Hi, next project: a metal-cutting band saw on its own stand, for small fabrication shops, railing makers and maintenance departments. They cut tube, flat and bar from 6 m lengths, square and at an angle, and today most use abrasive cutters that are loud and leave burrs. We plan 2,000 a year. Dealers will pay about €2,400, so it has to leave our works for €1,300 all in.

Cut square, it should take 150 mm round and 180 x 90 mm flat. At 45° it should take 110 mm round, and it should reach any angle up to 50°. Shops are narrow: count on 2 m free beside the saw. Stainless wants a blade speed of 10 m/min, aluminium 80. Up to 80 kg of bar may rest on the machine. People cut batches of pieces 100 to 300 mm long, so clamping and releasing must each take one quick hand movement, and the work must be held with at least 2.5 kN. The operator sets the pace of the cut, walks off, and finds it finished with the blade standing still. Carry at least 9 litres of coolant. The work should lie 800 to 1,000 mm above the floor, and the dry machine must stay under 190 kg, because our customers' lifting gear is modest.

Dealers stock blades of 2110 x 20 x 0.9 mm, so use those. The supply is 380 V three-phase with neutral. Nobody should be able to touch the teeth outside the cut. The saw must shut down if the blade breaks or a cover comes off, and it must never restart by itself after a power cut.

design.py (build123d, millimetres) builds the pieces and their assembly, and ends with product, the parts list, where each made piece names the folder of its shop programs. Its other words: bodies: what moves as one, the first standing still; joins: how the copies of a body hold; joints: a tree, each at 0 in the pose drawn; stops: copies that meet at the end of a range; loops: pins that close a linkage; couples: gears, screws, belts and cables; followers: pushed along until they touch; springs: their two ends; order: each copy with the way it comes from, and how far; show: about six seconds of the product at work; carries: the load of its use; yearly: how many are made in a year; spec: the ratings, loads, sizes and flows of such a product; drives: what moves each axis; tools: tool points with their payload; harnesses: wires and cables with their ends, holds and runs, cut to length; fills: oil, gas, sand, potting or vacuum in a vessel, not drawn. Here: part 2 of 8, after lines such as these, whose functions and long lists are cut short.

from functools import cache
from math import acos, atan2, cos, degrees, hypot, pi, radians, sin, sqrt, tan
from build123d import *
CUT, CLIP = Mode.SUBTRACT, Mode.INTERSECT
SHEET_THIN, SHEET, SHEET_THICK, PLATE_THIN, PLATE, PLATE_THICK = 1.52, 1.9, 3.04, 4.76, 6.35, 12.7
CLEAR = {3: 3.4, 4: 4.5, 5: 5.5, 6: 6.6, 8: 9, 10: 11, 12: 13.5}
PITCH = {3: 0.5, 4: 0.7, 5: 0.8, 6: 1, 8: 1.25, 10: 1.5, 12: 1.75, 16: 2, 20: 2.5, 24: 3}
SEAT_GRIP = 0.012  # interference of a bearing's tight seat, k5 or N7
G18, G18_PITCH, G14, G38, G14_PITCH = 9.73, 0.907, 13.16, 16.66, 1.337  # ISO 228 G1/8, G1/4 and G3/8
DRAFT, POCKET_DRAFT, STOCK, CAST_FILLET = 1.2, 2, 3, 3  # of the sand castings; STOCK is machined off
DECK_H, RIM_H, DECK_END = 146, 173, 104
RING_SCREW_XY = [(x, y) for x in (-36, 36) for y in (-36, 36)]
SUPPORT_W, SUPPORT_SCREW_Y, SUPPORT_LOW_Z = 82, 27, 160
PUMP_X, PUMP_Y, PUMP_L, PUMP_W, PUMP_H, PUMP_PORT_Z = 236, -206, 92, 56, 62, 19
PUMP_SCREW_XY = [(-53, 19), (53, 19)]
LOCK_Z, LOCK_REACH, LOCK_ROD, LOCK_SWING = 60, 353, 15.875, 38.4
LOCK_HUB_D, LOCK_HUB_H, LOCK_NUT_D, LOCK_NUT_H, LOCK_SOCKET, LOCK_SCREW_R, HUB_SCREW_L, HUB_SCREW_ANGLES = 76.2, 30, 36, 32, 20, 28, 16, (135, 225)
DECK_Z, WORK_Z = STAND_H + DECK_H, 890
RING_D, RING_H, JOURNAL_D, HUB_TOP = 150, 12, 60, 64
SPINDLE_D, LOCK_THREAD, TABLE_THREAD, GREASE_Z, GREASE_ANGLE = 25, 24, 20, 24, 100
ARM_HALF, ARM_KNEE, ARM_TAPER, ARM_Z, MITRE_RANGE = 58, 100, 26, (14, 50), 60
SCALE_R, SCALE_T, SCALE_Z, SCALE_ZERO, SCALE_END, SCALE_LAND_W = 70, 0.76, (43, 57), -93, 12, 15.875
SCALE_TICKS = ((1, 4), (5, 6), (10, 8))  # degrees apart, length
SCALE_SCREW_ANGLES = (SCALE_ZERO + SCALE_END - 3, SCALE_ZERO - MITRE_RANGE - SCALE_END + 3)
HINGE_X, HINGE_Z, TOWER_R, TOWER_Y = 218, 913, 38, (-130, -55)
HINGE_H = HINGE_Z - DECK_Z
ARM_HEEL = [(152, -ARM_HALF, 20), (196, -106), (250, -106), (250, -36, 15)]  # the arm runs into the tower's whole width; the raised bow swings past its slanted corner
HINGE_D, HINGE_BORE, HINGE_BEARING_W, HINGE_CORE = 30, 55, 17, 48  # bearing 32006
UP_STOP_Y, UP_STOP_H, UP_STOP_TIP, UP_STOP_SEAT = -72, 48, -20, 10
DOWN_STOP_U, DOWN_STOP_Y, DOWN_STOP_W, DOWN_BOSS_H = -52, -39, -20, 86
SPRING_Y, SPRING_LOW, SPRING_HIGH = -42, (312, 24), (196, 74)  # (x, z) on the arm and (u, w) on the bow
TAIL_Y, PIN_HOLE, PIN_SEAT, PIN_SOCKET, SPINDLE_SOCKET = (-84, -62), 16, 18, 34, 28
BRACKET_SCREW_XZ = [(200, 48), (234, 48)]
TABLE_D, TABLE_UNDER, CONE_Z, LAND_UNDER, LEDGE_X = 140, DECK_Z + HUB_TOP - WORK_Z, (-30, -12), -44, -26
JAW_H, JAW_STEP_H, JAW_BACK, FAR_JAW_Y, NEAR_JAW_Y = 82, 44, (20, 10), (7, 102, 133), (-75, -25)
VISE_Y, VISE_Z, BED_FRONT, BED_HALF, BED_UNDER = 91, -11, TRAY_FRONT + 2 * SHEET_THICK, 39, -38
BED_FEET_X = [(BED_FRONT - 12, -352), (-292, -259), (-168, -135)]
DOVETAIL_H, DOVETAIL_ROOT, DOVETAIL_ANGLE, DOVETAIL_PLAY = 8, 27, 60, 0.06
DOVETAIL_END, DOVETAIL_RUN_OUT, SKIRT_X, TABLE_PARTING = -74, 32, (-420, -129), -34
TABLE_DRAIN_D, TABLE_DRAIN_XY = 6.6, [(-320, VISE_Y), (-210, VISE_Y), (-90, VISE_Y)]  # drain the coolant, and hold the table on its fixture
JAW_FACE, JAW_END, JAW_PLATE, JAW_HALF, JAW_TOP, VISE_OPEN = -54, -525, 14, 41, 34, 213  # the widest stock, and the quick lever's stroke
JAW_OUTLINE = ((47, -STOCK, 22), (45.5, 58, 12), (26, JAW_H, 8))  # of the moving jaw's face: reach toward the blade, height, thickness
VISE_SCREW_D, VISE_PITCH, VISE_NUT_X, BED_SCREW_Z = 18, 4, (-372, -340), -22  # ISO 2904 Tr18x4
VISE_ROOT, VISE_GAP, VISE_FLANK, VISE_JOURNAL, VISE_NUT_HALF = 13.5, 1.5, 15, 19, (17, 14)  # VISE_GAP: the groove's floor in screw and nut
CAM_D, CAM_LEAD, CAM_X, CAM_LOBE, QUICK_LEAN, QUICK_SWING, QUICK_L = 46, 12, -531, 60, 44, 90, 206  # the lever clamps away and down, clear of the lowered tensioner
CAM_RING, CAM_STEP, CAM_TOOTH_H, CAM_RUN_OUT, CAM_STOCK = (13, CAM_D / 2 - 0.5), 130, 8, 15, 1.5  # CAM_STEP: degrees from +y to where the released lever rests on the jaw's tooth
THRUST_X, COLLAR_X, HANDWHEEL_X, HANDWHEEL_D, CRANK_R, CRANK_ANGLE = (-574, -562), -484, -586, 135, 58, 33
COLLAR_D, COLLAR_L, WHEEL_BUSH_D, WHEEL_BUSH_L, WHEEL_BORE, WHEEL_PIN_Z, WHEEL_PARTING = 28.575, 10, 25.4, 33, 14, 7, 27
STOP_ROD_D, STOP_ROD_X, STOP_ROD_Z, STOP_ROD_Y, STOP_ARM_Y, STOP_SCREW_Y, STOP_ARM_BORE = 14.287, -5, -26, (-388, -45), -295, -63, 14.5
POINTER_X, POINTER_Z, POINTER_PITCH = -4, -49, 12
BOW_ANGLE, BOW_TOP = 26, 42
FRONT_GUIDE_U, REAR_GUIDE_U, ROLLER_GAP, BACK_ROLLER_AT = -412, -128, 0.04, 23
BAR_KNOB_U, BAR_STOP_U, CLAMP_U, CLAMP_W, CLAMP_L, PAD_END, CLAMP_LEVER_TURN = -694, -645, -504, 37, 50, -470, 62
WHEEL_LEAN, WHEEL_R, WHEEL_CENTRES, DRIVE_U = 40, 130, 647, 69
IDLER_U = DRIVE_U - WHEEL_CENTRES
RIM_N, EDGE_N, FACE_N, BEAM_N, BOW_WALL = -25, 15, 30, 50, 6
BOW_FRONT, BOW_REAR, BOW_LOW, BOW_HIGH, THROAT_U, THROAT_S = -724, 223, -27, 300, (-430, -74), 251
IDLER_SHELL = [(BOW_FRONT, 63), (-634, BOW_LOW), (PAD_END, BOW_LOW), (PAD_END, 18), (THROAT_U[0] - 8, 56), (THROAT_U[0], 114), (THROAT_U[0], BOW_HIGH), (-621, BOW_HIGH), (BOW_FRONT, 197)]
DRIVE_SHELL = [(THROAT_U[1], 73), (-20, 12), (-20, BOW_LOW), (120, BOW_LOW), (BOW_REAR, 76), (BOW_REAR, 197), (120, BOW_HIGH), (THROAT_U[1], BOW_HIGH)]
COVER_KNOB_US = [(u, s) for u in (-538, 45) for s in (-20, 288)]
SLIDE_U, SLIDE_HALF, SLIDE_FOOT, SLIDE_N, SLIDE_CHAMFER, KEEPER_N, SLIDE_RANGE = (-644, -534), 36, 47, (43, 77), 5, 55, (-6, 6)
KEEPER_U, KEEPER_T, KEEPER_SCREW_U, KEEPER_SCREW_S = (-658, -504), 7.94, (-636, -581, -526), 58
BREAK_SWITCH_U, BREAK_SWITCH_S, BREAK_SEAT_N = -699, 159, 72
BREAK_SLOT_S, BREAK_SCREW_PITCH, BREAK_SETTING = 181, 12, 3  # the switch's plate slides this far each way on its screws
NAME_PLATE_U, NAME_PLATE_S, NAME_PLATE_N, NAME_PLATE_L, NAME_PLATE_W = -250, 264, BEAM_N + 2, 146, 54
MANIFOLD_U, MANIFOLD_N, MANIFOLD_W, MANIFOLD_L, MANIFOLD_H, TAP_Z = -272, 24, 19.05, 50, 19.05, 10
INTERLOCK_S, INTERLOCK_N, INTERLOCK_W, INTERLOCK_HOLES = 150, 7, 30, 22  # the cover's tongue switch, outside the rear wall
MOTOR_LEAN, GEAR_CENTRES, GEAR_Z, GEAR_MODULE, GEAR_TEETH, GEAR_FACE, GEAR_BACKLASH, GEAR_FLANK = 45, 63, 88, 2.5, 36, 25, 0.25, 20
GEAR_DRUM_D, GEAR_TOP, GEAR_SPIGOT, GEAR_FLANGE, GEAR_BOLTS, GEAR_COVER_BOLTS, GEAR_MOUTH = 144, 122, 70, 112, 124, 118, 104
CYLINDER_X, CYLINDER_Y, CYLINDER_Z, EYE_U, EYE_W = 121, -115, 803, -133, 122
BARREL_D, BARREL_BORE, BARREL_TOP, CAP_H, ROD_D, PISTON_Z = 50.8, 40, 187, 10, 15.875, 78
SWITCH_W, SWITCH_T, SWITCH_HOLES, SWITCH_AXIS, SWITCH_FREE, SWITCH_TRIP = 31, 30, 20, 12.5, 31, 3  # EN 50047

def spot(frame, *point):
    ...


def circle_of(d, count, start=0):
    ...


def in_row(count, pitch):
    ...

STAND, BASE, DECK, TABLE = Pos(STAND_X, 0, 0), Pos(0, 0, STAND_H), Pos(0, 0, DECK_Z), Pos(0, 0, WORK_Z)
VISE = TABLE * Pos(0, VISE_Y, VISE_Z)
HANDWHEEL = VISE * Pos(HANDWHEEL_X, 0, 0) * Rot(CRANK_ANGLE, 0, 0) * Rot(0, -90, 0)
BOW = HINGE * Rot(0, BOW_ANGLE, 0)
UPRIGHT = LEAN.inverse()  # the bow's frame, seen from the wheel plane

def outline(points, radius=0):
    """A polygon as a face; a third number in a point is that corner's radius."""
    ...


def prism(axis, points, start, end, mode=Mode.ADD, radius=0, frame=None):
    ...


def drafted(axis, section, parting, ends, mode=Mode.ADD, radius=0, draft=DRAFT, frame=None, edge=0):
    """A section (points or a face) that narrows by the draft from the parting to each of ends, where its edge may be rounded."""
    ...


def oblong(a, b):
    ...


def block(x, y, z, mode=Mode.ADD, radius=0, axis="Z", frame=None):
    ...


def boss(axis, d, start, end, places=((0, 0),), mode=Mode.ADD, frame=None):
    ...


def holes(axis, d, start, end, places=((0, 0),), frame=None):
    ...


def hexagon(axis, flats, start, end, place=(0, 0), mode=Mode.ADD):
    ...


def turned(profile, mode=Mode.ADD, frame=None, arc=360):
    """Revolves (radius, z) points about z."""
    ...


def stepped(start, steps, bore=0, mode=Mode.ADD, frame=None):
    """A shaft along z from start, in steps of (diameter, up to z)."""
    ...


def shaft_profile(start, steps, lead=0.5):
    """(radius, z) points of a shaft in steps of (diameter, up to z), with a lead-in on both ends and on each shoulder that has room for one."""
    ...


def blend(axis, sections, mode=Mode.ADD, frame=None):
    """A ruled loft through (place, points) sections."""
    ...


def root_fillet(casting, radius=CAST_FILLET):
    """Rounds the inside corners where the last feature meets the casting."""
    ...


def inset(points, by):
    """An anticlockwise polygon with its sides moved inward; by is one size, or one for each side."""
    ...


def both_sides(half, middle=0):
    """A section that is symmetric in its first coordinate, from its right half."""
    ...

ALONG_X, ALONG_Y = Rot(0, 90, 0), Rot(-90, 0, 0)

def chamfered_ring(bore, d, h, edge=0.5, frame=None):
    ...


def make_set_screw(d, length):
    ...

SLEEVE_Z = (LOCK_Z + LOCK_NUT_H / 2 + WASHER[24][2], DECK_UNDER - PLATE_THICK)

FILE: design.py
def make_pump():
    with BuildPart() as pump:
        block((-PUMP_L / 2, PUMP_L / 2), (-PUMP_W / 2, PUMP_W / 2), (0, PUMP_H))
        fillet(pump.edges().filter_by_position(Axis.Z, 1, PUMP_H), 5)
        block((-60, 60), (-PUMP_W / 2, PUMP_W / 2), (0, 5), radius=4)
        block((-60, 0), (-22, 10), (0, 40), radius=3)
        stepped(-82, [(9, -72), (14, 72), (9, 84)], frame=Pos(0, -6, PUMP_PORT_Z) * ALONG_X)
        holes("X", 6, -82, 84, [(-6, PUMP_PORT_Z)])
        holes("Z", CLEAR[5], 0, 5, PUMP_SCREW_XY)
    return pump.part


@cache
def make_plug():
    with BuildPart() as plug:  # DIN 908 G1/4
        stepped(-8, [(G14, 0), (18, 3)])
        hexagon("Z", 6, -3, 3, mode=CUT)
    return plug.part


# ---- Swivel
SPINDLE_Z = (LOCK_Z - LOCK_NUT_H / 2 - 3 - DECK_H, SLEEVE_Z[0] + 8 - DECK_H, HUB_TOP, HUB_TOP + 24)  # foot, two shoulders, top
PIN_BOSS_XZ, PIN_BOSS_Y = (CYLINDER_X, CYLINDER_Z - DECK_Z), CYLINDER_Y + BARREL_D / 2 - 0.9
DOWN_BOSS_XY = (HINGE_X + DOWN_STOP_U, DOWN_STOP_Y)


def make_pivot_ring():
    r = JOURNAL_D / 2 - 0.03
    with BuildPart() as ring:  # journal and grease groove
        turned([(SPINDLE_D / 2, 0), (RING_D / 2, 0), (RING_D / 2, RING_H - 1), (RING_D / 2 - 1, RING_H), (r, RING_H, 0.4), (r, HUB_TOP - 3), (r - 1, HUB_TOP - 1), (SPINDLE_D / 2, HUB_TOP - 1)])
        stepped(GREASE_Z - 2, [(JOURNAL_D, GREASE_Z + 2)], JOURNAL_D - 3, CUT)
        holes("Z", CLEAR[6], 0, RING_H, RING_SCREW_XY)
        holes("Z", 11, RING_H - 7, RING_H, RING_SCREW_XY)
    return ring.part


def threaded_end(d, tip, shoulder, pitch=None):
    """(radius, z) points of a thread with its chamfer and its relief, from the axis at the tip to the shoulder."""
    pitch, inward = pitch or PITCH[d], 1 if shoulder > tip else -1
    r, relief = d / 2 - 0.7 * pitch, shoulder - inward * 2 * pitch
    return [(0, tip), (r, tip), (d / 2, tip + inward * 0.7 * pitch), (d / 2, relief), (r, relief), (r, shoulder)]


def make_spindle():
    foot, low, high, top = SPINDLE_Z
    r = SPINDLE_D / 2 - 0.02
    with BuildPart() as spindle:  # its upper shoulder is drawn tight against the table
        turned([*threaded_end(LOCK_THREAD, foot, low), (r, low), (r, high), *threaded_end(TABLE_THREAD, top, high)[::-1]])
    return spindle.part


LOCK_NUT = shaft_profile(-LOCK_NUT_H / 2, [(LOCK_NUT_D - 0.05, LOCK_NUT_H / 2)])


def make_lock_nut():
    with BuildPart() as nut:
        turned(LOCK_NUT)
        holes("Z", LOCK_THREAD, -LOCK_NUT_H / 2, LOCK_NUT_H / 2)
    return nut.part


def make_hub_screw():
    with BuildPart() as screw:  # ISO 4029: its cup bites into the nut
        add(make_set_screw(8, HUB_SCREW_L))
        turned([(0, -HUB_SCREW_L), (2.5, -HUB_SCREW_L), (0, 1.5 - HUB_SCREW_L)], CUT)
    return screw.part


def make_lock_hub():
    with BuildPart() as hub:  # two set screws fix it on the nut, where the lever locks in the middle of its slot
        chamfered_ring(LOCK_NUT_D, LOCK_HUB_D, LOCK_HUB_H, 1, Pos(0, 0, -LOCK_HUB_H / 2))
        holes("X", 16, -LOCK_HUB_D / 2, -LOCK_SOCKET)
        holes("Z", 6, -LOCK_HUB_H / 2, 0, [(-LOCK_SCREW_R, 0)])
        for angle in HUB_SCREW_ANGLES:
            holes("X", 8, 0, LOCK_HUB_D / 2, frame=Rot(0, 0, angle))
    return hub.part


def make_lock_lever():
    with BuildPart() as lever:
        chamfered_ring(0, LOCK_ROD, LOCK_REACH - LOCK_SOCKET, 1, Pos(-LOCK_REACH, 0, 0) * ALONG_X)
        stepped(-LOCK_SCREW_R - 3.5, [(LOCK_ROD, 3.5 - LOCK_SCREW_R)], LOCK_ROD - 1, CUT, ALONG_X)  # seat of the set screw
    return lever.part


def make_lock_grip():
    rows = range(10, 90, 13)
    ribs = [p for z in rows for p in ((12, z), (13.5, z + 2), (13.5, z + 9), (12, z + 11))]
    with BuildPart() as grip:
        turned([(7.75, 0), (15.5, 0), (15.5, 5, 1.5), (12, 6), *ribs, (14, 101), (14, 108, 4), (2.5, 110), (2.5, 104), (7.75, 104)])  # stretched over the lever
        for k, z in enumerate(rows):  # notches part the ribs into staggered blocks
            with Locations((0, 0, z + 5.5)), PolarLocations(14.2, 4, start_angle=45 * k):
                Box(4, 4, 12, mode=CUT)
    return grip.part


def swivel_arm_hollows():
    (low, top), front = ARM_Z, HINGE_X - TOWER_R
    with BuildPart() as hollows:  # cored from below
        drafted("Z", [(84, -46), (144, -46), (144, -16), (front + 13, -16), (front + 13, -1), (98, 46), (84, 46)], low, [top - 10], radius=5, draft=POCKET_DRAFT, edge=CAST_FILLET)
        drafted("Z", oblong((front + 10, HINGE_X + TOWER_R - 10), (TOWER_Y[0] + 22, TOWER_Y[1] - 9)), low, [HINGE_H - 43], radius=8, draft=POCKET_DRAFT, edge=CAST_FILLET)
        turned([(42, RING_H - STOCK), (61, RING_H - STOCK), (59, 42, 5), (44, 42, 5)])
        drafted("Z", oblong((38, 66), (-8, 8)), 44, [RING_H - STOCK], CUT, frame=Rot(0, 0, GREASE_ANGLE))  # rib for the grease way
    return hollows.part


def swivel_arm_casting():
    (low, top), (pin_x, pin_z), front, lean = ARM_Z, PIN_BOSS_XZ, HINGE_X - TOWER_R, tan(radians(DRAFT))
    crown, spread = HINGE_H + TOWER_R, (HINGE_H - low) * lean
    with BuildPart() as arm:
        drafted("Z", [(30, -ARM_HALF), *ARM_HEEL, (front + 25, ARM_HALF - (front + 25 - ARM_KNEE) * tan(radians(ARM_TAPER)), 12), (ARM_KNEE, ARM_HALF, 30), (30, ARM_HALF)], low, [top], edge=CAST_FILLET)
        turned([(0, RING_H - STOCK), (RING_D / 2 - 0.5, RING_H - STOCK), (RING_D / 2, low), (RING_D / 2 - 0.4, 32, 60), (TABLE_D / 2 - 1.5, HUB_TOP + STOCK), (0, HUB_TOP + STOCK)])
        root_fillet(arm, 5)
        with BuildPart() as tower:
            prism("Y", both_sides([(TOWER_R + spread - 1, low), (TOWER_R - TOWER_R * lean - 1, crown, TOWER_R - 2)], HINGE_X), TOWER_Y[0] - 10, TOWER_Y[1] + 10)
            prism("X", [(TOWER_Y[0] - 2 - (crown - low) * lean, low), (TOWER_Y[1] + spread, low), (TOWER_Y[1] - TOWER_R * lean, crown), (TOWER_Y[0] - 2, crown)], 0, 2 * HINGE_X, CLIP)
        root_fillet(arm)
        with BuildPart() as ridge:
            add(tower.part)
            blend("X", [(62, [(-16, top), (16, top), (4, top + 5), (-4, top + 5)]), (front + 8, [(-76, top), (-4, top), (-30, top + 22), (-66, top + 22)]),
                        (HINGE_X + 16, [(-76, top), (-32, top), (-44, top + 10), (-66, top + 10)])])
            fillet([edge for edge in ridge.edges(Select.NEW) if edge.center().Z > top + 1], 5)
        drafted("Z", oblong((HINGE_X - 13, HINGE_X + UP_STOP_SEAT + STOCK), (UP_STOP_Y - 12, UP_STOP_Y + 12)), HINGE_H + 30, [HINGE_H + UP_STOP_H + 10], radius=3)
        root_fillet(arm)
        drafted("Z", oblong((HINGE_X, SPRING_LOW[0] + 12), (TAIL_Y[0], TAIL_Y[1] + STOCK)), low, [low + 22], radius=3)  # tail for the spring
        root_fillet(arm, 5)
        with BuildPart():  # boss for the cylinder's pin
            prism("Y", both_sides([(14.4, low), (13.7, pin_z + 14, 13)], pin_x), PIN_BOSS_Y - 10, 8 - ARM_HALF)
            drafted("Z", oblong((0, front), (PIN_BOSS_Y - STOCK, 0)), low, [top], CLIP)
        root_fillet(arm, 5)
        drafted("Z", Face(Pos(*DOWN_BOSS_XY) * Wire.make_circle(13.5)), top, [DOWN_BOSS_H])
        add(swivel_arm_hollows(), mode=CUT)
        root_fillet(arm)
        turned([(0, RING_H - STOCK), (25.3, RING_H - STOCK), (25, low), (JOURNAL_D / 2 - STOCK, HUB_TOP + STOCK), (0, HUB_TOP + STOCK)], CUT)
        holes("Y", HINGE_CORE, TOWER_Y[0] - 10, TOWER_Y[1] + 10, [(HINGE_X, HINGE_H)])
    return arm.part


def scale_land():
    """The middle line of the flat that is milled round the hub for the scale."""
    return Edge.make_circle(SCALE_R + SCALE_LAND_W / 2, start_angle=SCALE_ZERO - MITRE_RANGE - SCALE_END - 1, end_angle=SCALE_ZERO + SCALE_END + 1)


def make_swivel_arm():
    with BuildPart() as arm:
        add(swivel_arm_casting())
        holes("Z", RING_D + 10, 0, RING_H)
        holes("Z", TABLE_D + 10, HUB_TOP, HUB_TOP + STOCK)
        holes("Z", JOURNAL_D, RING_H, HUB_TOP)
        with BuildSketch(Plane.XY.offset(SCALE_Z[0] - 2)):
            SlotArc(scale_land(), SCALE_LAND_W)
        extrude(amount=HUB_TOP, mode=CUT)
        block((HINGE_X - 50, HINGE_X + 50), (TOWER_Y[0] - 10, TOWER_Y[0]), (0, 2 * HINGE_H), CUT)
        holes("Y", 50, PIN_BOSS_Y - 10, PIN_BOSS_Y, [PIN_BOSS_XZ])
        block((HINGE_X + UP_STOP_SEAT, HINGE_X + 30), TOWER_Y, (HINGE_H + TOWER_R, 2 * HINGE_H), CUT)
        block((SPRING_LOW[0] - 20, SPRING_LOW[0] + 30), (TAIL_Y[1], TAIL_Y[1] + 20), (0, ARM_Z[1]), CUT, SCALE_LAND_W / 2)
        for y, inward in zip(TOWER_Y, (1, -1)):
            holes("Y", HINGE_BORE - 2 * SEAT_GRIP, y - inward * 2, y + inward * (HINGE_BEARING_W + 2), [(HINGE_X, HINGE_H)])
        for angle in SCALE_SCREW_ANGLES:
            holes("X", 4, SCALE_R - 9.5, SCALE_R + 1, [(0, sum(SCALE_Z) / 2)], Rot(0, 0, angle))
        holes("X", 10, HINGE_X - 20, HINGE_X + 20, [(UP_STOP_Y, HINGE_H + UP_STOP_H)])
        holes("Z", 10, DOWN_BOSS_H - 31, DOWN_BOSS_H, [DOWN_BOSS_XY])
        holes("Y", PIN_HOLE, PIN_BOSS_Y, PIN_BOSS_Y + PIN_SEAT, [PIN_BOSS_XZ])
        holes("Y", 12, PIN_BOSS_Y, PIN_BOSS_Y + PIN_SOCKET, [PIN_BOSS_XZ])
        holes("Y", 10, *TAIL_Y, [SPRING_LOW])
        holes("Y", 8, TOWER_Y[0], TOWER_Y[0] + 25, BRACKET_SCREW_XZ)
        stepped(JOURNAL_D / 2 - 1, [(5, RING_D / 2 - 9), (6, RING_D / 2)], mode=CUT, frame=Rot(0, 0, GREASE_ANGLE) * Pos(0, 0, GREASE_Z) * ALONG_X)
    return arm.part


def make_mitre_scale():
    face = SCALE_R + SCALE_T
    with BuildPart() as strip:
        turned([(SCALE_R, SCALE_Z[0]), (face, SCALE_Z[0]), (face, SCALE_Z[1]), (SCALE_R, SCALE_Z[1])], frame=Rot(0, 0, SCALE_ZERO - MITRE_RANGE - SCALE_END), arc=MITRE_RANGE + 2 * SCALE_END)
        for step, length in SCALE_TICKS:
            with BuildSketch(Plane.XY.offset(SCALE_Z[1])):
                with PolarLocations(face, MITRE_RANGE // step + 1, SCALE_ZERO - MITRE_RANGE, MITRE_RANGE, endpoint=True):
                    Rectangle(0.6, 0.3)
            extrude(amount=-length, mode=CUT)
        for angle in SCALE_SCREW_ANGLES:
            holes("X", CLEAR[4], SCALE_R - 2, face + 1, [(0, sum(SCALE_Z) / 2)], Rot(0, 0, angle))
    return strip.part


POINTER_SCREW_XZ = [(POINTER_X + side * POINTER_PITCH / 2, POINTER_Z) for side in (-1, 1)]


def make_pointer():
    with BuildPart() as pointer:
        prism("Y", both_sides([(0.4, POINTER_Z - 16), (11, POINTER_Z - 4), (11, POINTER_Z + 5)], POINTER_X), -SHEET_THIN, 0)
        holes("Y", CLEAR[4], -SHEET_THIN, 0, POINTER_SCREW_XZ)
    return pointer.part


HINGE_SEAT_D, HINGE_SEAT_Y, FINE_PITCH, HINGE_THREAD_Z = 32, (TOWER_Y[1] + 2, -16), 1.5, (-2 - TOWER_Y[0], 12 - TOWER_Y[0])
HINGE_SHAFT = [*shaft_profile(-HINGE_SEAT_Y[1], [(HINGE_SEAT_D + 0.05, -HINGE_SEAT_Y[0]), (HINGE_D - 0.01, HINGE_THREAD_Z[0])])[:-1],
               *threaded_end(HINGE_D, *HINGE_THREAD_Z[::-1], FINE_PITCH)[::-1]]


def make_hinge_shaft():
    with BuildPart() as shaft:  # z along -y: pressed into the bow, two bearing seats, M30 x 1.5
        turned(HINGE_SHAFT)
    return shaft.part


def make_hinge_cup():
    with BuildPart() as cup:  # 32006, its wide face on z = 0
        turned([(22, 0), (HINGE_BORE / 2, 0), (HINGE_BORE / 2, 13), (25.5, 13)])
    return cup.part


def make_hinge_cone():
    with BuildPart() as cone:
        turned([(HINGE_D / 2, 0), (21.97, 0), (25.47, 13), (21, 15), (21, HINGE_BEARING_W), (HINGE_D / 2, HINGE_BEARING_W)])
    return cone.part


DUST_COVER, DUST_COVER_BORE = [(41, 1), (HINGE_BORE - 0.6, 4)], HINGE_D + 0.1


def make_dust_cover():
    with BuildPart() as cover:
        stepped(0, DUST_COVER, DUST_COVER_BORE)
    return cover.part


def make_hinge_nut():
    with BuildPart() as nut:  # KMK 6: its locking insert keeps the bearings' setting
        turned([(HINGE_D / 2, 0), (22.5, 0), (22.5, 7), (19, 9), (HINGE_D / 2, 9)])
        with PolarLocations(22.5, 4):
            Box(4, 5, 18, mode=CUT)
    return nut.part


POST_FLATS, POST_D, POST_NECK, POST_THREAD_L = 15.875, 14, 8, 14


def spring_post(length):
    r = POST_D / 2
    with BuildPart() as post:  # M10, with a groove for the spring's eye
        turned([*threaded_end(10, -POST_THREAD_L, 0), (r, 0), (r, length + 6), (r - 1, length + 7), (0, length + 7)])
        stepped(length - 2, [(POST_D, length + 2)], POST_NECK, CUT)
        hexagon("Z", POST_FLATS, 0, length - 13)
    return post.part


HIGH_POST_Y = 22  # its seat on the bow
SPRING_ENDS = [spot(DECK, SPRING_LOW[0], SPRING_Y, SPRING_LOW[1]), spot(BOW, SPRING_HIGH[0], SPRING_Y, SPRING_HIGH[1])]


def make_lower_spring_post():
    return spring_post(SPRING_Y - TAIL_Y[1])


def make_upper_spring_post():
    return spring_post(HIGH_POST_Y - SPRING_Y)


def coils(mean, wire, turns, start, end):
    path = Edge.make_helix((end - start) / turns, end - start, mean / 2, (0, 0, start))
    with BuildSketch(Plane(path @ 0, z_dir=path % 0)) as section:
        Circle(wire / 2)
    sweep(section.sketch, path, is_frenet=True)


def make_bow_spring():
    mean, wire, turns, eye_mean, eye_wire = 32.4, 3.6, 20, 23, 3
    length = (SPRING_ENDS[1] - SPRING_ENDS[0]).length
    eye = (eye_mean - eye_wire - POST_NECK) / 2  # each eye hangs in its post's groove
    with BuildPart() as spring:  # 2.5 N/mm: with the bow down, 310 N take a third of its weight's moment
        coils(mean, wire, turns, eye + 11, length - eye - 11)
        for z, inward in ((eye, 1), (length - eye, -1)):
            boss("Z", mean + wire + 0.4, z + inward * 9, z + inward * 13)  # end plug
            with Locations(Pos(0, 0, z) * ALONG_Y):
                Torus(eye_mean / 2, eye_wire / 2)
    return spring.part


# ---- Table and vise
def dovetail(play=0):
    top = DOVETAIL_ROOT + DOVETAIL_H / tan(radians(DOVETAIL_ANGLE))
    return [(DOVETAIL_ROOT + play, -DOVETAIL_H), (top + play, 0)]


def table_hollows():
    with BuildPart() as hollows:  # cored from below
        for x in ((-340, -304), (-247, -180), (-123, -87)):
            for y in (VISE_Y - 32, VISE_Y + 18):
                drafted("Z", oblong(x, (y, y + 14)), BED_UNDER, [-17], radius=5, draft=POCKET_DRAFT, edge=CAST_FILLET)
        drafted("Z", oblong((-32, 11), (TABLE_D / 2 + 8, FAR_JAW_Y[2] - 9)), LAND_UNDER, [-14], radius=6, draft=POCKET_DRAFT, edge=CAST_FILLET)
    return hollows.part


def table_plan():
    """The disc runs out along its tangents to the near jaw and to the land."""
    r, face, far, front = TABLE_D / 2, NEAR_JAW_Y[0] + 0.5, FAR_JAW_Y[2], BED_FRONT - STOCK - 1
    corners = [Vector(x, face) for x in (LEDGE_X, JAW_BACK[0])]
    touches = [(corner.normalized() * r).rotate(Axis.Z, side * degrees(acos(r / corner.length))) for corner, side in zip(corners, (-1, 1))]
    heel, armpit = (JAW_BACK[0], sqrt(r ** 2 - JAW_BACK[0] ** 2)), (-r, VISE_Y - BED_HALF)
    with BuildSketch(mode=Mode.PRIVATE) as plan:
        with BuildLine():
            RadiusArc((-r, 0), touches[0], -r)
            Polyline(touches[0], *corners, touches[1])
            RadiusArc(touches[1], heel, -r)
            Polyline(heel, (JAW_BACK[0], far), (10 - r, far), (-10 - r, VISE_Y + BED_HALF), (front, VISE_Y + BED_HALF), (front, armpit[1]), armpit, (-r, 0))
        make_face()
        fillet([plan.vertices().sort_by_distance(point)[0] for point in (*corners, heel, armpit)], 6)
    return plan.face()


def table_casting():
    near, far, r, part, low, (rim, apex) = NEAR_JAW_Y, FAR_JAW_Y, TABLE_D / 2, TABLE_PARTING, TABLE_UNDER - STOCK, CONE_Z
    under, slope = 2 * low, (JAW_BACK[0] - JAW_BACK[1]) / (JAW_H - part)
    jaw = [(JAW_BACK[0] - 0.5 + (part - under) * slope, under), (JAW_BACK[1], JAW_H, 2), (-STOCK, JAW_H), (-STOCK - 2, STOCK, CAST_FILLET)]
    feet = [(x, z, 6) for start, end in BED_FEET_X for x, z in ((start - 7, BED_UNDER), (start, LAND_UNDER), (end, LAND_UNDER), (end + 7, BED_UNDER))]
    with BuildPart() as table:
        turned([(0, under - 1), (3 * r, under - 1), (3 * r, 3 * rim - 2 * apex - 5), (8, apex, 20), (0, apex)])  # the cone clears the blade at every mitre
        with BuildPart():  # land for the stock, and far jaw
            prism("Y", [*jaw, (-r - 20, STOCK), (-r - 20, under)], 0, 2 * r)
            prism("X", [(far[0] - 5, under), (2 * r, under), (2 * r, JAW_STEP_H), (far[1], JAW_STEP_H, 3), (far[1] - 1, JAW_H + 1), (far[0] + 2, JAW_H + 1), (far[0], 0, 5), (far[0] - 3, -6)], -2 * r, r, CLIP)
            blend("Z", [(z, [(x, 0), (x + 40, 0), (x + 40, 40 * tan(radians(MITRE_RANGE + 2)))]) for z, x in ((under, -1), (JAW_H, -4.5))], CUT)
        root_fillet(table)
        with BuildPart():  # near jaw, with its ledge for the offcut
            prism("Y", [*jaw, (-r, STOCK), (-r, under)], near[0] - 15, 0)
            drafted("Z", [(LEDGE_X - 5, near[0] - 10), (r, near[0] - 10), (r, near[1] + 3), (-STOCK - 7, near[1] + 3)], under, [JAW_H + 1], CLIP)
        root_fillet(table)
        blend("Y", [(y, [(x, -14), (x + by, STOCK + 0.1), (x, STOCK + 0.1)]) for y, x, by in ((near[0], LEDGE_X - 1, 11), (near[1] + 2, -STOCK - 7, 2))], CUT)  # bevel of the ledge
        block((BED_FRONT - 10, -r), (VISE_Y - BED_HALF - 10, 2 * r), (under, STOCK))  # bed
        drafted("Z", table_plan(), part, [low, JAW_H + 1], CLIP)
        prism("Y", [*feet, (-r - 12, BED_UNDER, 6), (-r - 5, LAND_UNDER, 6), (-r + 10, LAND_UNDER), (-r + 10, low), (BED_FRONT - 30, low), (BED_FRONT - 30, BED_UNDER)], VISE_Y - BED_HALF - 7, 2 * r, CUT)  # clamping feet
        turned([(r + 0.2, low), (2.5 * r, low), (2.5 * r, LAND_UNDER), (r + 0.5, LAND_UNDER, CAST_FILLET)], CUT, Rot(0, 0, 30), 170)  # the swivel arm passes under the land
        drafted("Z", oblong((POINTER_X - 12, POINTER_X + 12), (near[0] - STOCK, near[1])), part, [low])  # pad for the pointer
        drafted("Z", oblong((BED_FRONT - 30, -42), (VISE_Y - 12, VISE_Y + 12)), STOCK, [VISE_Z - 12], CUT, 10, POCKET_DRAFT, edge=CAST_FILLET)  # way of the screw
        add(table_hollows(), mode=CUT)
    return table.part

def make_table():
    (root, floor), (lip, _), cutter = *dovetail(), DOVETAIL_RUN_OUT / 2
    with BuildPart() as table:
        add(table_casting())
        holes("Z", 2 * TABLE_D, TABLE_UNDER - STOCK, TABLE_UNDER)
        block((BED_FRONT - 10, 0), (NEAR_JAW_Y[0], FAR_JAW_Y[2]), (0, JAW_H), CUT)
        block((BED_FRONT - 10, BED_FRONT), (0, FAR_JAW_Y[2]), (TABLE_UNDER, 0), CUT)
        block((-20, 20), (NEAR_JAW_Y[0] - 10, NEAR_JAW_Y[0]), (TABLE_UNDER, 0), CUT)
        for side in (-1, 1):
            prism("X", [(VISE_Y + side * y, z) for y, z in (*dovetail(), (BED_HALF + 1, 0), (BED_HALF + 1, floor))], BED_FRONT, DOVETAIL_END, CUT)
            turned([(0, floor), (cutter, floor), (cutter + root - lip, 0), (0, 0)], CUT, Pos(DOVETAIL_END, VISE_Y + side * (root + cutter), 0))
            holes("Z", DOVETAIL_RUN_OUT, floor, 0, [(DOVETAIL_END + 0.5, VISE_Y + side * (lip + 0.3 + cutter))])
        holes("Z", TABLE_DRAIN_D, TABLE_UNDER, 0, TABLE_DRAIN_XY)
        block(VISE_NUT_X, (VISE_Y - VISE_NUT_HALF[0], VISE_Y + VISE_NUT_HALF[0]), (VISE_Z - VISE_NUT_HALF[1], 0), CUT, 5)  # pocket for the nut
        holes("X", 8, BED_FRONT, BED_FRONT + 18, [(VISE_Y + side * SUPPORT_SCREW_Y, BED_SCREW_Z) for side in (-1, 1)])
        holes("Z", TABLE_THREAD, TABLE_UNDER, TABLE_UNDER + SPINDLE_SOCKET)
        holes("Y", STOP_ROD_D + 0.03, NEAR_JAW_Y[0], STOP_ROD_Y[1] + 1, [(STOP_ROD_X, STOP_ROD_Z)])
        holes("Z", 6, STOP_ROD_Z, 0, [(STOP_ROD_X, STOP_SCREW_Y)])
        holes("Y", 4, NEAR_JAW_Y[0], NEAR_JAW_Y[0] + 9.5, POINTER_SCREW_XZ)
    return table.part


def cam_face(angle):
    """Where the cam's working face, a helix, lies along x at that angle back from the step."""
    return CAM_X - angle * CAM_LEAD / 360


def cam_sectors(start, end, root, tip):
    """Two opposed sectors of the face cam's ring about x, between the angles start and end back from the step."""
    arcs = [Edge.make_circle(r, start_angle=CAM_STEP - end, end_angle=CAM_STEP - start) for r in CAM_RING]
    sector = Face(Wire([*arcs, *[Edge.make_line(arcs[0] @ k, arcs[1] @ k) for k in (0, 1)]]))
    for half in (0, 180):
        drafted("X", sector, root, [tip], draft=POCKET_DRAFT, frame=Rot(half, 0, 0))


def cam_ramps(start, end, side, stock=0):
    """Cuts both ramps on sectors that stand on that side of the working face."""
    angles = [start - 3 + (end - start + 6) * k / 8 for k in range(9)]
    for half in (0, 180):
        loft([Rot(CAM_STEP - angle + half, 0, 0) * outline(oblong((cam_face(angle) - side * stock, CAM_X - side * CAM_TOOTH_H), (CAM_RING[0] - 1, CAM_RING[1] + 1))) for angle in angles], mode=CUT)


def cam_lobes(start, end, side):
    """The lobes as they are cast, with stock on their ramps."""
    cam_sectors(start, end, CAM_X + side * (CAM_TOOTH_H + 2), CAM_X - side * (CAM_TOOTH_H - 1))
    cam_ramps(start, end, side, CAM_STOCK)


LEVER_RAMP, JAW_RAMP = (0, CAM_LOBE), (CAM_RUN_OUT, QUICK_SWING + CAM_LOBE - CAM_RUN_OUT)  # the cutter runs out before the teeth
JAW_PARTING = -VISE_Z - STOCK
THRUST_PIN, THRUST_PIN_Y, THRUST_FLANGE_D = (10, 65), -31, 72  # ISO 2338: it keeps the thrust ring from turning, on the side that the lever never reaches


def vise_jaw_hollows():
    top, part, face, plate = -VISE_Z, JAW_PARTING, JAW_FACE, JAW_END + JAW_PLATE
    with BuildPart() as hollows:  # cored from below and over the nut
        drafted("Z", oblong((plate - 1.5, -150), (-22, 22)), part - DOVETAIL_H, [top + 22], radius=10, draft=POCKET_DRAFT, edge=7)
        drafted("Z", oblong((-136, face - 28), (-22, 22)), part - DOVETAIL_H, [top + 22], radius=10, draft=POCKET_DRAFT, edge=7)
        drafted("Z", oblong((-170, face + 10), (-19.5, 19.5)), part - DOVETAIL_H, [top + 5], draft=POCKET_DRAFT)
    return hollows.part


def vise_jaw_casting():
    top, part, face, plate = -VISE_Z, JAW_PARTING, JAW_FACE, JAW_END + JAW_PLATE  # origin on the screw's axis
    (half, _, foot_t), top_t = JAW_OUTLINE[0], JAW_OUTLINE[-1][2]
    with BuildPart() as jaw:
        prism("X", both_sides([(JAW_HALF, part), (JAW_HALF - 1, top + 17, 2), (23, top + JAW_TOP, 2)]), JAW_END - 1, face - 10)
        prism("X", both_sides([(26, -32, 3), (JAW_HALF - 0.5, -11, 3), (JAW_HALF, part)]), JAW_END - 1, plate + STOCK)
        prism("Y", [(JAW_END, part), (JAW_END + 1, -32), (plate + STOCK - 1, -32), (plate + STOCK, part), (face, part), (face, top + JAW_TOP), (JAW_END + 1, top + JAW_TOP)], -JAW_HALF, JAW_HALF, CLIP)
        drafted("Z", oblong(SKIRT_X, (-JAW_HALF, JAW_HALF)), part, [part - DOVETAIL_H + 0.5])
        with BuildPart() as ramp:  # ramp up to the face
            prism("Y", [(-215, top + 12), (face - 10, top + 12), (face - 10, top + 58), (face - 28, top + 58, 12)], -JAW_HALF, JAW_HALF)
            blend("Z", [(top + z, [(-215, -back), (face, -back - 12), (face, back + 12), (-215, back)]) for z, back in ((12, 25), (60, 10))], CLIP)
            fillet(ramp.edges().filter_by(lambda edge: abs(edge.center().Y) > 5 and edge.center().Z > top + 20 and edge.center().X < face - 11), CAST_FILLET)
        root_fillet(jaw, 5)
        with BuildPart():  # face
            prism("Y", [(face - foot_t, part), (face + STOCK + 2, part), (face + STOCK, top + JAW_H), (face - top_t, top + JAW_H)], -half, half)
            prism("X", [(-half, part), (half, part), (half - 2, top + JAW_H, 2), *[(-reach, top + z, 3) for reach, z, _ in JAW_OUTLINE[:0:-1]]], face - 30, face + 10, CLIP)
        root_fillet(jaw)
        add(vise_jaw_hollows(), mode=CUT)
        turned([(0, JAW_END + 2), (CAM_D / 2 + 0.1, JAW_END + 2), (CAM_D / 2 - 0.1, CAM_X + CAM_STOCK), (0, CAM_X + CAM_STOCK)], frame=ALONG_X)
        root_fillet(jaw, 2)
        with BuildPart():
            cam_lobes(*JAW_RAMP, 1)
        cam_sectors(JAW_RAMP[1] - 5, QUICK_SWING + CAM_LOBE + 5, JAW_END + 9, cam_face(JAW_RAMP[1]) + CAM_STOCK)
        cam_sectors(QUICK_SWING + CAM_LOBE - 1, 181, JAW_END - 4, CAM_X - CAM_TOOTH_H)  # teeth that end the lever's swing
    return jaw.part


def make_vise_jaw():
    top, plate = -VISE_Z, JAW_END + JAW_PLATE
    with BuildPart() as jaw:
        add(vise_jaw_casting())
        skirt = top - DOVETAIL_H + 0.5
        prism("Y", [(plate, -40), (plate, top), (SKIRT_X[0] + 2, top), (SKIRT_X[0] + 2, skirt), (SKIRT_X[1] - 2, skirt), (SKIRT_X[1] - 2, top), (JAW_FACE, top), (JAW_FACE, 100), (0, 100), (0, -40)], -50, 50, CUT)
        prism("X", both_sides([(y, z + top) for y, z in dovetail(DOVETAIL_PLAY)]), *SKIRT_X, CUT)
        holes("X", VISE_JOURNAL, JAW_END - 5, plate)
        holes("X", THRUST_PIN[0], JAW_END - 5, plate, [(THRUST_PIN_Y, 0)])
        cam_ramps(*JAW_RAMP, 1)
    return jaw.part


LEVER_PARTING, GRIP_ROOT = THRUST_X[1] + 7, (122, 126.5)


def quick_lever_casting():
    fingers = [p for z in range(125, QUICK_L - 10, 19) for p in ((20, z), (13, z + 4), (13, z + 14))]
    lean, back, part, front, r = Rot(-QUICK_LEAN, 0, 0), THRUST_X[1], LEVER_PARTING, CAM_X - CAM_TOOTH_H - CAM_STOCK, CAM_D / 2
    with BuildPart() as lever:
        turned([(0, back - 2), (r - 0.2, back - 2), (r, part), (r - 0.35, front), (0, front)], frame=ALONG_X)
        drafted("X", [(-14, 15), (14, 15), (11, 120), *fingers, (20, QUICK_L - 4), (20, QUICK_L), (-15, QUICK_L), (-11, QUICK_L - 6), (-11, 128), (-17, 124), (-11, 119)],
                part, [part - 6, part + 6], radius=1.2, draft=POCKET_DRAFT, frame=lean)
        root_fillet(lever, 2)
        for y, z in (((-17.5, 20.5), GRIP_ROOT), ((-15.5, 20.5), (QUICK_L - 3.5, QUICK_L + 0.5))):  # collars at both ends of the grip
            drafted("X", oblong(y, z), part, [part - 7.2, part + 7.2], radius=1.2, draft=POCKET_DRAFT, frame=lean)
        drafted("X", oblong((-7, 7), (32, 114)), part - 6, [part - 3], CUT, 4, 15, lean, 2)
        with BuildPart():
            cam_lobes(*LEVER_RAMP, -1)
    return lever.part


def make_quick_lever():
    with BuildPart() as lever:
        add(quick_lever_casting())
        holes("X", CAM_D, THRUST_X[0], THRUST_X[1])
        holes("X", VISE_JOURNAL, THRUST_X[1], CAM_X)
        cam_ramps(*LEVER_RAMP, -1)
    return lever.part


def make_thrust_ring():
    (back, front), r, rim, half = THRUST_X, CAM_D / 2, THRUST_FLANGE_D / 2, THRUST_PIN[0] / 2
    with BuildPart() as ring:  # the jaw's pin slides in the slot of its flange, which stands back from the lever
        turned([(VISE_JOURNAL / 2, back), (rim, back, 3), (rim, front - 2), (r, front - 2), (r, front - 0.5), (r - 0.5, front), (VISE_JOURNAL / 2, front)], frame=ALONG_X)
        block(THRUST_X, (-rim - 1, THRUST_PIN_Y + half + 0.5), (-half - 0.1, half + 0.1), CUT)
    return ring.part


VISE_THREAD_X, VISE_RELIEF, VISE_TAIL_X, VISE_FLATS = (COLLAR_X + 12, -188), 8, HANDWHEEL_X - 28, 25.4


def trapezoid_grooves(floor, mouth, first, last):
    """Cuts the right-hand Tr groove along x, between the diameters floor and mouth; it crosses +y at first, and at each pitch up to last."""
    half = VISE_GAP / 2 + abs(mouth - floor) / 2 * tan(radians(VISE_FLANK))
    section = outline([(-VISE_GAP / 2, floor / 2), (VISE_GAP / 2, floor / 2), (half, mouth / 2), (-half, mouth / 2)])
    turn = Solid.sweep(section, Plane.YZ * Edge.make_helix(VISE_PITCH, VISE_PITCH, floor / 2), is_frenet=True)
    add([Pos(x, 0, 0) * turn for x in range(first, last + 1, VISE_PITCH)], mode=CUT, clean=False)


def make_vise_screw():
    (start, end), tail, stub, r = VISE_THREAD_X, VISE_TAIL_X, WHEEL_BORE / 2 - 0.015, VISE_JOURNAL / 2 - 0.03
    with BuildPart() as screw:
        turned([(0, tail), (stub - 1, tail), (stub, tail + 1), (stub, HANDWHEEL_X), (r, HANDWHEEL_X), (r, start - 0.5), (r - 0.5, start), (VISE_ROOT / 2 - 0.1, start), (VISE_ROOT / 2 - 0.1, start + VISE_RELIEF),
                (VISE_SCREW_D / 2, start + VISE_RELIEF), (VISE_SCREW_D / 2, end - 2.5), (VISE_SCREW_D / 2 - 2.5, end), (0, end)], frame=ALONG_X)
        hexagon("X", VISE_FLATS, HANDWHEEL_X, THRUST_X[0])
        holes("X", 5, -10, 10, [(0, WHEEL_PIN_Z)], VISE.inverse() * HANDWHEEL)
        holes("Z", 4, -10, 10, [(COLLAR_X + COLLAR_L / 2, 0)])
        trapezoid_grooves(VISE_ROOT, VISE_SCREW_D + 0.5, start + VISE_PITCH, end)
    return screw.part


VISE_NUT_LEAD = 2.5  # countersink of both mouths, down to the thread's root


def make_vise_nut():
    (start, end), (y, z), r, lead = VISE_NUT_X, VISE_NUT_HALF, (VISE_SCREW_D - VISE_PITCH) / 2, VISE_NUT_LEAD
    with BuildPart() as nut:
        block((start + 0.05, end - 0.05), (0.1 - y, y - 0.1), (-z, z), radius=5)
        turned([(0, start), (r + lead, start), (r, start + lead), (r, end - lead), (r + lead, end), (0, end)], CUT, ALONG_X)
        trapezoid_grooves(VISE_SCREW_D + 0.5, VISE_ROOT, start - 3 * VISE_PITCH // 2, end)
    return nut.part


def make_spring_collar():
    with BuildPart() as collar:
        chamfered_ring(VISE_JOURNAL, COLLAR_D, COLLAR_L, frame=ALONG_X)
        holes("Z", 4, -COLLAR_D, COLLAR_D, [(COLLAR_L / 2, 0)])
    return collar.part


def make_vise_spring():
    length = COLLAR_X - JAW_END - JAW_PLATE
    with BuildPart() as spring:
        coils(24, 3.5, 3, 1.9, length - 1.9)
        for z in (0, length - 2.2):
            stepped(z, [(28, z + 2.2)], 20)  # closed and ground end
    return spring.part


def handwheel_hollows():
    """The rooms that leave rim and spokes 3 thick, open to the back."""
    r = HANDWHEEL_D / 2
    with BuildPart() as hollows:
        turned([(15.6, 10), (r - 8, 10), (r - 9, 41), (15.9, 32.5, 1.5)])
        drafted("Z", [(0, -13.4), (r, -17), (r, 17), (0, 13.4), (-r, 17), (-r, -17)], 10, [44], CLIP)
        prism("X", both_sides([(0.9, 10), (1.4, 44)]), -r, r, CUT)  # rib
        turned([(r - 12.2, 24), (r - 3, 24), (r - 4, 51, 2), (r - 9.2, 51, 2)])
        drafted("Z", [(CRANK_R - 7.5, -7.5, 7), (r, -7.5), (r, 7.5), (CRANK_R - 7.5, 7.5, 7)], 55, [42.5], CUT)
    return hollows.part


def make_vise_handwheel():
    r, part = HANDWHEEL_D / 2, WHEEL_PARTING
    with BuildPart() as wheel:
        turned([(0, 14), (20, 14), (r - 15, part), (r - 11, part), (r - 11, 44), (20, 36), (0, 36)])
        drafted("Z", [(0, -16.4), (r, -20), (r, 20), (0, 16.4), (-r, 20), (-r, -20)], part, [10, 45], CLIP)  # two dished spokes
        turned([(r - 15, part), (r, part), (r - 1, 54, 5), (r - 12, 54, 4)])
        turned([(0, 13), (15.4, 13), (15.6, part), (15.3, 37, 1), (0, 37)])
        turned([(0, 40), (8.3, 40), (8, 55), (0, 55)], frame=Pos(CRANK_R, 0, 0))
        add(handwheel_hollows(), mode=CUT)
        holes("Z", WHEEL_BUSH_D, 0, WHEEL_BUSH_L)
        turned([(0, 36), (12, 36), (12.5, 37), (0, 37)], CUT)
        holes("Z", 9, 38, 55, [(CRANK_R, 0)])
    return wheel.part


def make_handwheel_bush():
    with BuildPart() as bush:  # knurled where the wheel is moulded over it
        boss("Z", WHEEL_BUSH_D, 0, WHEEL_BUSH_L)
        turned([(0, 0), (WHEEL_BORE / 2 + 0.6, 0), (WHEEL_BORE / 2, 0.6), (WHEEL_BORE / 2, 28.5), (0, 28.5)], CUT)
        holes("X", 5, -WHEEL_BUSH_D, WHEEL_BUSH_D, [(0, WHEEL_PIN_Z)])
    return bush.part


@cache
def make_pin(d, length):
    with BuildPart() as pin:
        stepped(0, [(d, length)])
        chamfer(pin.edges().filter_by(GeomType.CIRCLE), 0.4)
    return pin.part


def make_stop_rod():
    with BuildPart() as rod:
        boss("Y", STOP_ROD_D, *STOP_ROD_Y)
        chamfer(rod.edges().filter_by(GeomType.CIRCLE), 1)
    return rod.part


def stop_arm_casting():
    with BuildPart() as arm:
        drafted("Y", [(13, 0), (12, 66, 14), (-58, 68), (-58, 54), (-11, 46, 6), (-13, 0)], 0, [-7, 7], radius=1, draft=POCKET_DRAFT)
        for side in (-1, 1):
            drafted("Y", [(8, 18), (8, 62, 11), (-50, 63.8), (-50, 56.7), (-7, 49.5, 9), (-8, 18)], side * 7, [side * 2.5], CUT, 2.5, 10, edge=1.5)
        turned([(0, -16), (14.5, -16, 1.5), (15, 0), (14.5, 16, 1.5), (0, 16)], frame=ALONG_Y)
        root_fillet(arm)
        turned([(0, 10), (8.5, 10), (8.5, 20.5, 1), (0, 21)], frame=ALONG_X)
        turned([(0, -66), (8.5, -65.5, 3), (8.5, -56), (0, -55.5)], frame=Pos(0, 0, 61) * ALONG_X)
    return arm.part


def make_stop_arm():
    with BuildPart() as arm:
        add(stop_arm_casting())
        holes("Y", STOP_ARM_BORE, -16, 16)
        holes("X", 8, 0, 21)
    return arm.part


# ---- Bow, in the wheel plane
KEEPER_SCREW_US = [(u, WHEEL_R + side * KEEPER_SCREW_S) for side in (-1, 1) for u in KEEPER_SCREW_U]
GEAR_SCREW_XY = circle_of(GEAR_BOLTS, 4, 45)
BREAK_SCREW_US = [(BREAK_SWITCH_U, BREAK_SWITCH_S + s) for s in in_row(2, SWITCH_HOLES)]
BREAK_PLATE_US = [(BREAK_SWITCH_U + u, BREAK_SLOT_S) for u in in_row(2, BREAK_SCREW_PITCH)]
NAME_SCREW_XY = [(a * (NAME_PLATE_L / 2 - 4), b * (NAME_PLATE_W / 2 - 4)) for a in (-1, 1) for b in (-1, 1)]
MANIFOLD_SCREW_XY = [(-4.5, -5), (-4.5, 6)]
BEAM_ROWS = [(-498, 214, 282, BEAM_N), (-325, 230, 298, BEAM_N), (-135, 232, 298, BEAM_N), (-45, 220, 290, BEAM_N), (31, 214, 288, 36)]  # u, lower s, upper s, n
SHELLS = [(IDLER_SHELL, [30, 22, 3, 3, 2.7, 2.5, 8, 12, 30], FACE_N), (DRIVE_SHELL, [3, 3, 14, 16, 24, 22, 8, 3], FACE_N - 1.5)]  # outline, width of the bevel along each side, face
HANDLE_SOCKET = (-30, 40)  # (y, w) of the bore for the optional hand lever


def leaning(*points):
    """(y, w) points of the bow as (s, n) in the wheel plane."""
    return [tuple(spot(UPRIGHT, 0, y, w))[1:] for y, w in points]


def drafted_bar(*sections):
    """A loft along u whose ends have the draft."""
    with BuildPart() as bar:
        blend("X", sections)
        drafted("Z", oblong((sections[0][0], sections[-1][0]), (-100, 400)), RIM_N - 1, [100], CLIP)
    return bar.part


@cache
def bow_body(wall):
    """Both wheel housings and the beam, less a wall of that thickness."""
    lean, knee = radians(WHEEL_LEAN), EDGE_N - 0.6 * wall
    foot = THROAT_S + wall / cos(lean)
    with BuildPart() as body:
        for shell, slopes, face in SHELLS:
            edge = inset(shell, wall + 1)
            with BuildPart() as housing:
                blend("Z", [(RIM_N, inset(shell, wall)), (knee, edge), (face - wall, inset(edge, slopes))])
                fillet(housing.edges().filter_by_position(Axis.Z, RIM_N + 1, face), CAST_FILLET)
        add(drafted_bar(*[(u + end * wall, [(foot, RIM_N), (BOW_HIGH - wall - 0.3, RIM_N), (BOW_HIGH - wall - 1.3, knee), (high - wall, n - wall, 3), (low + wall, n - wall, 3),
                                            (low + wall - 1, RIM_N + (foot + 1 - low - wall) / tan(lean), 6)]) for (u, low, high, n), end in zip(BEAM_ROWS, (1, 0, 0, 0, -1))]))
        drafted("Z", oblong((KEEPER_U[0] + wall, KEEPER_U[1] - 2 - wall), (WHEEL_R - 52 + wall, WHEEL_R + 52 - wall)), 0, [SLIDE_N[0] - 2 - wall], radius=8, edge=CAST_FILLET)
    return body.part


BLADE_WAYS = [((PAD_END - 30, PAD_END + 40), (-16, 46), (RIM_N, 16)), ((-30, -8), (-8, 8), (RIM_N, 13))]  # through the walls, beside the guides
JAW_ROOM, JAW_WAY_U = 3, (THROAT_U[0] - 34, THROAT_U[0] + 5)  # the lowered bow passes over the fully open jaw
JAW_WAY = leaning(*[(VISE_Y - reach - JAW_ROOM, WORK_Z - HINGE_Z + z + JAW_ROOM) for reach, z, *_ in (*JAW_OUTLINE, (-JAW_HALF, JAW_H))])
GEAR_SCREW_US = [(DRIVE_U + x, WHEEL_R + y) for x, y in circle_of(GEAR_BOLTS, 4, 45 + MOTOR_LEAN)]
BOSS_N = 16  # the bosses and ribs in the wheel housings stand down to here
BOX_BEAM_U, BOX_BEAM_S, BOX_BEAM_WALL, RIM_FLANGE_R = (-532, 25), 264.5, 5, WHEEL_R + 13
CORE_WINDOWS = [(BOX_BEAM_U[0] - 10, -485), *[(u - 15, u + 15) for u in (-395, -315, -215, -125)], (-22, BOX_BEAM_U[1] + 10)]  # the cable is threaded through the outer two
INTERLOCK_SN = [(INTERLOCK_S + s, INTERLOCK_N) for s in in_row(2, INTERLOCK_HOLES)]
INTERLOCK_PAD_S = [INTERLOCK_S + s for s in in_row(2, INTERLOCK_W + 4)]
INTERLOCK_FLAT = ((BOW_REAR, BOW_REAR + 10), [INTERLOCK_S + s for s in in_row(2, INTERLOCK_W + 20)], (RIM_N - 5, FACE_N))


def bow_stiffening():
    """Walls that close the beam to a box beside the blade's channel, and that lead its loads into the wheel housings. The box is also the duct of the break switch's cable."""
    s, t, (front, rear), throat, flange = BOX_BEAM_S, BOX_BEAM_WALL, BOX_BEAM_U, THROAT_U[1], RIM_N + BOW_WALL
    with BuildPart() as walls:
        prism("X", [(BOW_HIGH, RIM_N), (s, RIM_N, 5), (s, BOSS_N, 3), (212, BOSS_N), (206, FACE_N - 2), (226, FACE_N - 2), (233, BOSS_N + t, 6), (s + t, BOSS_N + t, 6), (s + t, flange, 3), (BOW_HIGH, flange)], front, rear)
        for window in CORE_WINDOWS:
            block(window, (s + t, BOW_HIGH - 11), (RIM_N, flange + 4), CUT, 6)
        prism("X", [(BOW_HIGH, -10), (BOW_HIGH - 9, 10), (BOW_HIGH - 9, BEAM_N), (BOW_HIGH, BEAM_N)], -495, -20)
        for u, low, high in (((front - 3, -480), 205, BOW_HIGH), ((rear - 5, 50), 200, BOW_HIGH), ((BOW_FRONT + 19, -640), WHEEL_R - 30, WHEEL_R + 30)):
            block(u, (low, high), (BOSS_N, FACE_N), radius=6)
        with BuildPart():  # knee in the throat
            block((throat, throat + 2 * BOW_WALL), (150, THROAT_S + 3), (RIM_N, FACE_N - 3))
            prism("Z", [(throat, 170), (throat + 48, THROAT_S - 3, 3), (throat + 48, THROAT_S + 3, 2), (throat, THROAT_S + 3)], RIM_N, flange)
            holes("Z", 2 * (WHEEL_R + 2 * WHEEL_FLANGE), RIM_N, FACE_N, [(DRIVE_U, WHEEL_R)])
        with BuildSketch(Plane.XY.offset(RIM_N)):  # flange round the drive wheel
            add(outline([(-17, BOW_LOW), (BOW_REAR, BOW_LOW), (BOW_REAR, BOW_HIGH), (rear + 15, BOW_HIGH), (rear + 15, 0), (-17, 0)]))
            with Locations(((DRIVE_U + IDLER_U) / 2, WHEEL_R)):
                SlotCenterToCenter(WHEEL_CENTRES, 2 * RIM_FLANGE_R, mode=CUT)
        extrude(amount=BOW_WALL + 2)
        block((BOW_REAR - 11, BOW_REAR), INTERLOCK_PAD_S, (RIM_N, FACE_N), radius=3)
        add(bow_body(BOW_WALL / 2), mode=CLIP)
    return walls.part


def bow_ribs():
    """Ribs and bosses on the inside."""
    with BuildPart() as ribs:
        with BuildSketch(Plane.XY.offset(BOSS_N)) as cross:
            with Locations((DRIVE_U, WHEEL_R)):
                Circle(GEAR_SPIGOT / 2 + 6)
                with PolarLocations(0, 2, angular_range=180):
                    SlotOverall(236, BOW_WALL)
            with Locations(*GEAR_SCREW_US):
                Circle(9)
            fillet(cross.vertices().filter_by(lambda corner: abs(min(abs(corner.X - DRIVE_U), abs(corner.Y - WHEEL_R)) - BOW_WALL / 2) < 0.01 and hypot(corner.X - DRIVE_U, corner.Y - WHEEL_R) < 80), 4)
        extrude(amount=FACE_N - BOSS_N)
        for u, s in COVER_KNOB_US:
            block((u - 8, u + 8), (BOW_LOW - 5, s + 6) if s < 0 else (s - 8, BOW_HIGH + 5), (RIM_N, BEAM_N), radius=5)
        block((MANIFOLD_U - 16, MANIFOLD_U + 16), (BOW_HIGH - 14, BOW_HIGH + 5), (RIM_N, BEAM_N), radius=3)
        boss("Z", 24, BOSS_N, BEAM_N, [(SPRING_HIGH[0], 102)])
        boss("Z", 52, BOSS_N - 1.5, BEAM_N)  # behind the hinge
        add(bow_body(BOW_WALL / 2), mode=CLIP)
    return ribs.part


ARM_SEAT_U, BOW_RAISED = (REAR_GUIDE_U + 12, THROAT_U[1] - 3), UPRIGHT * Rot(0, -BOW_TOP, 0)
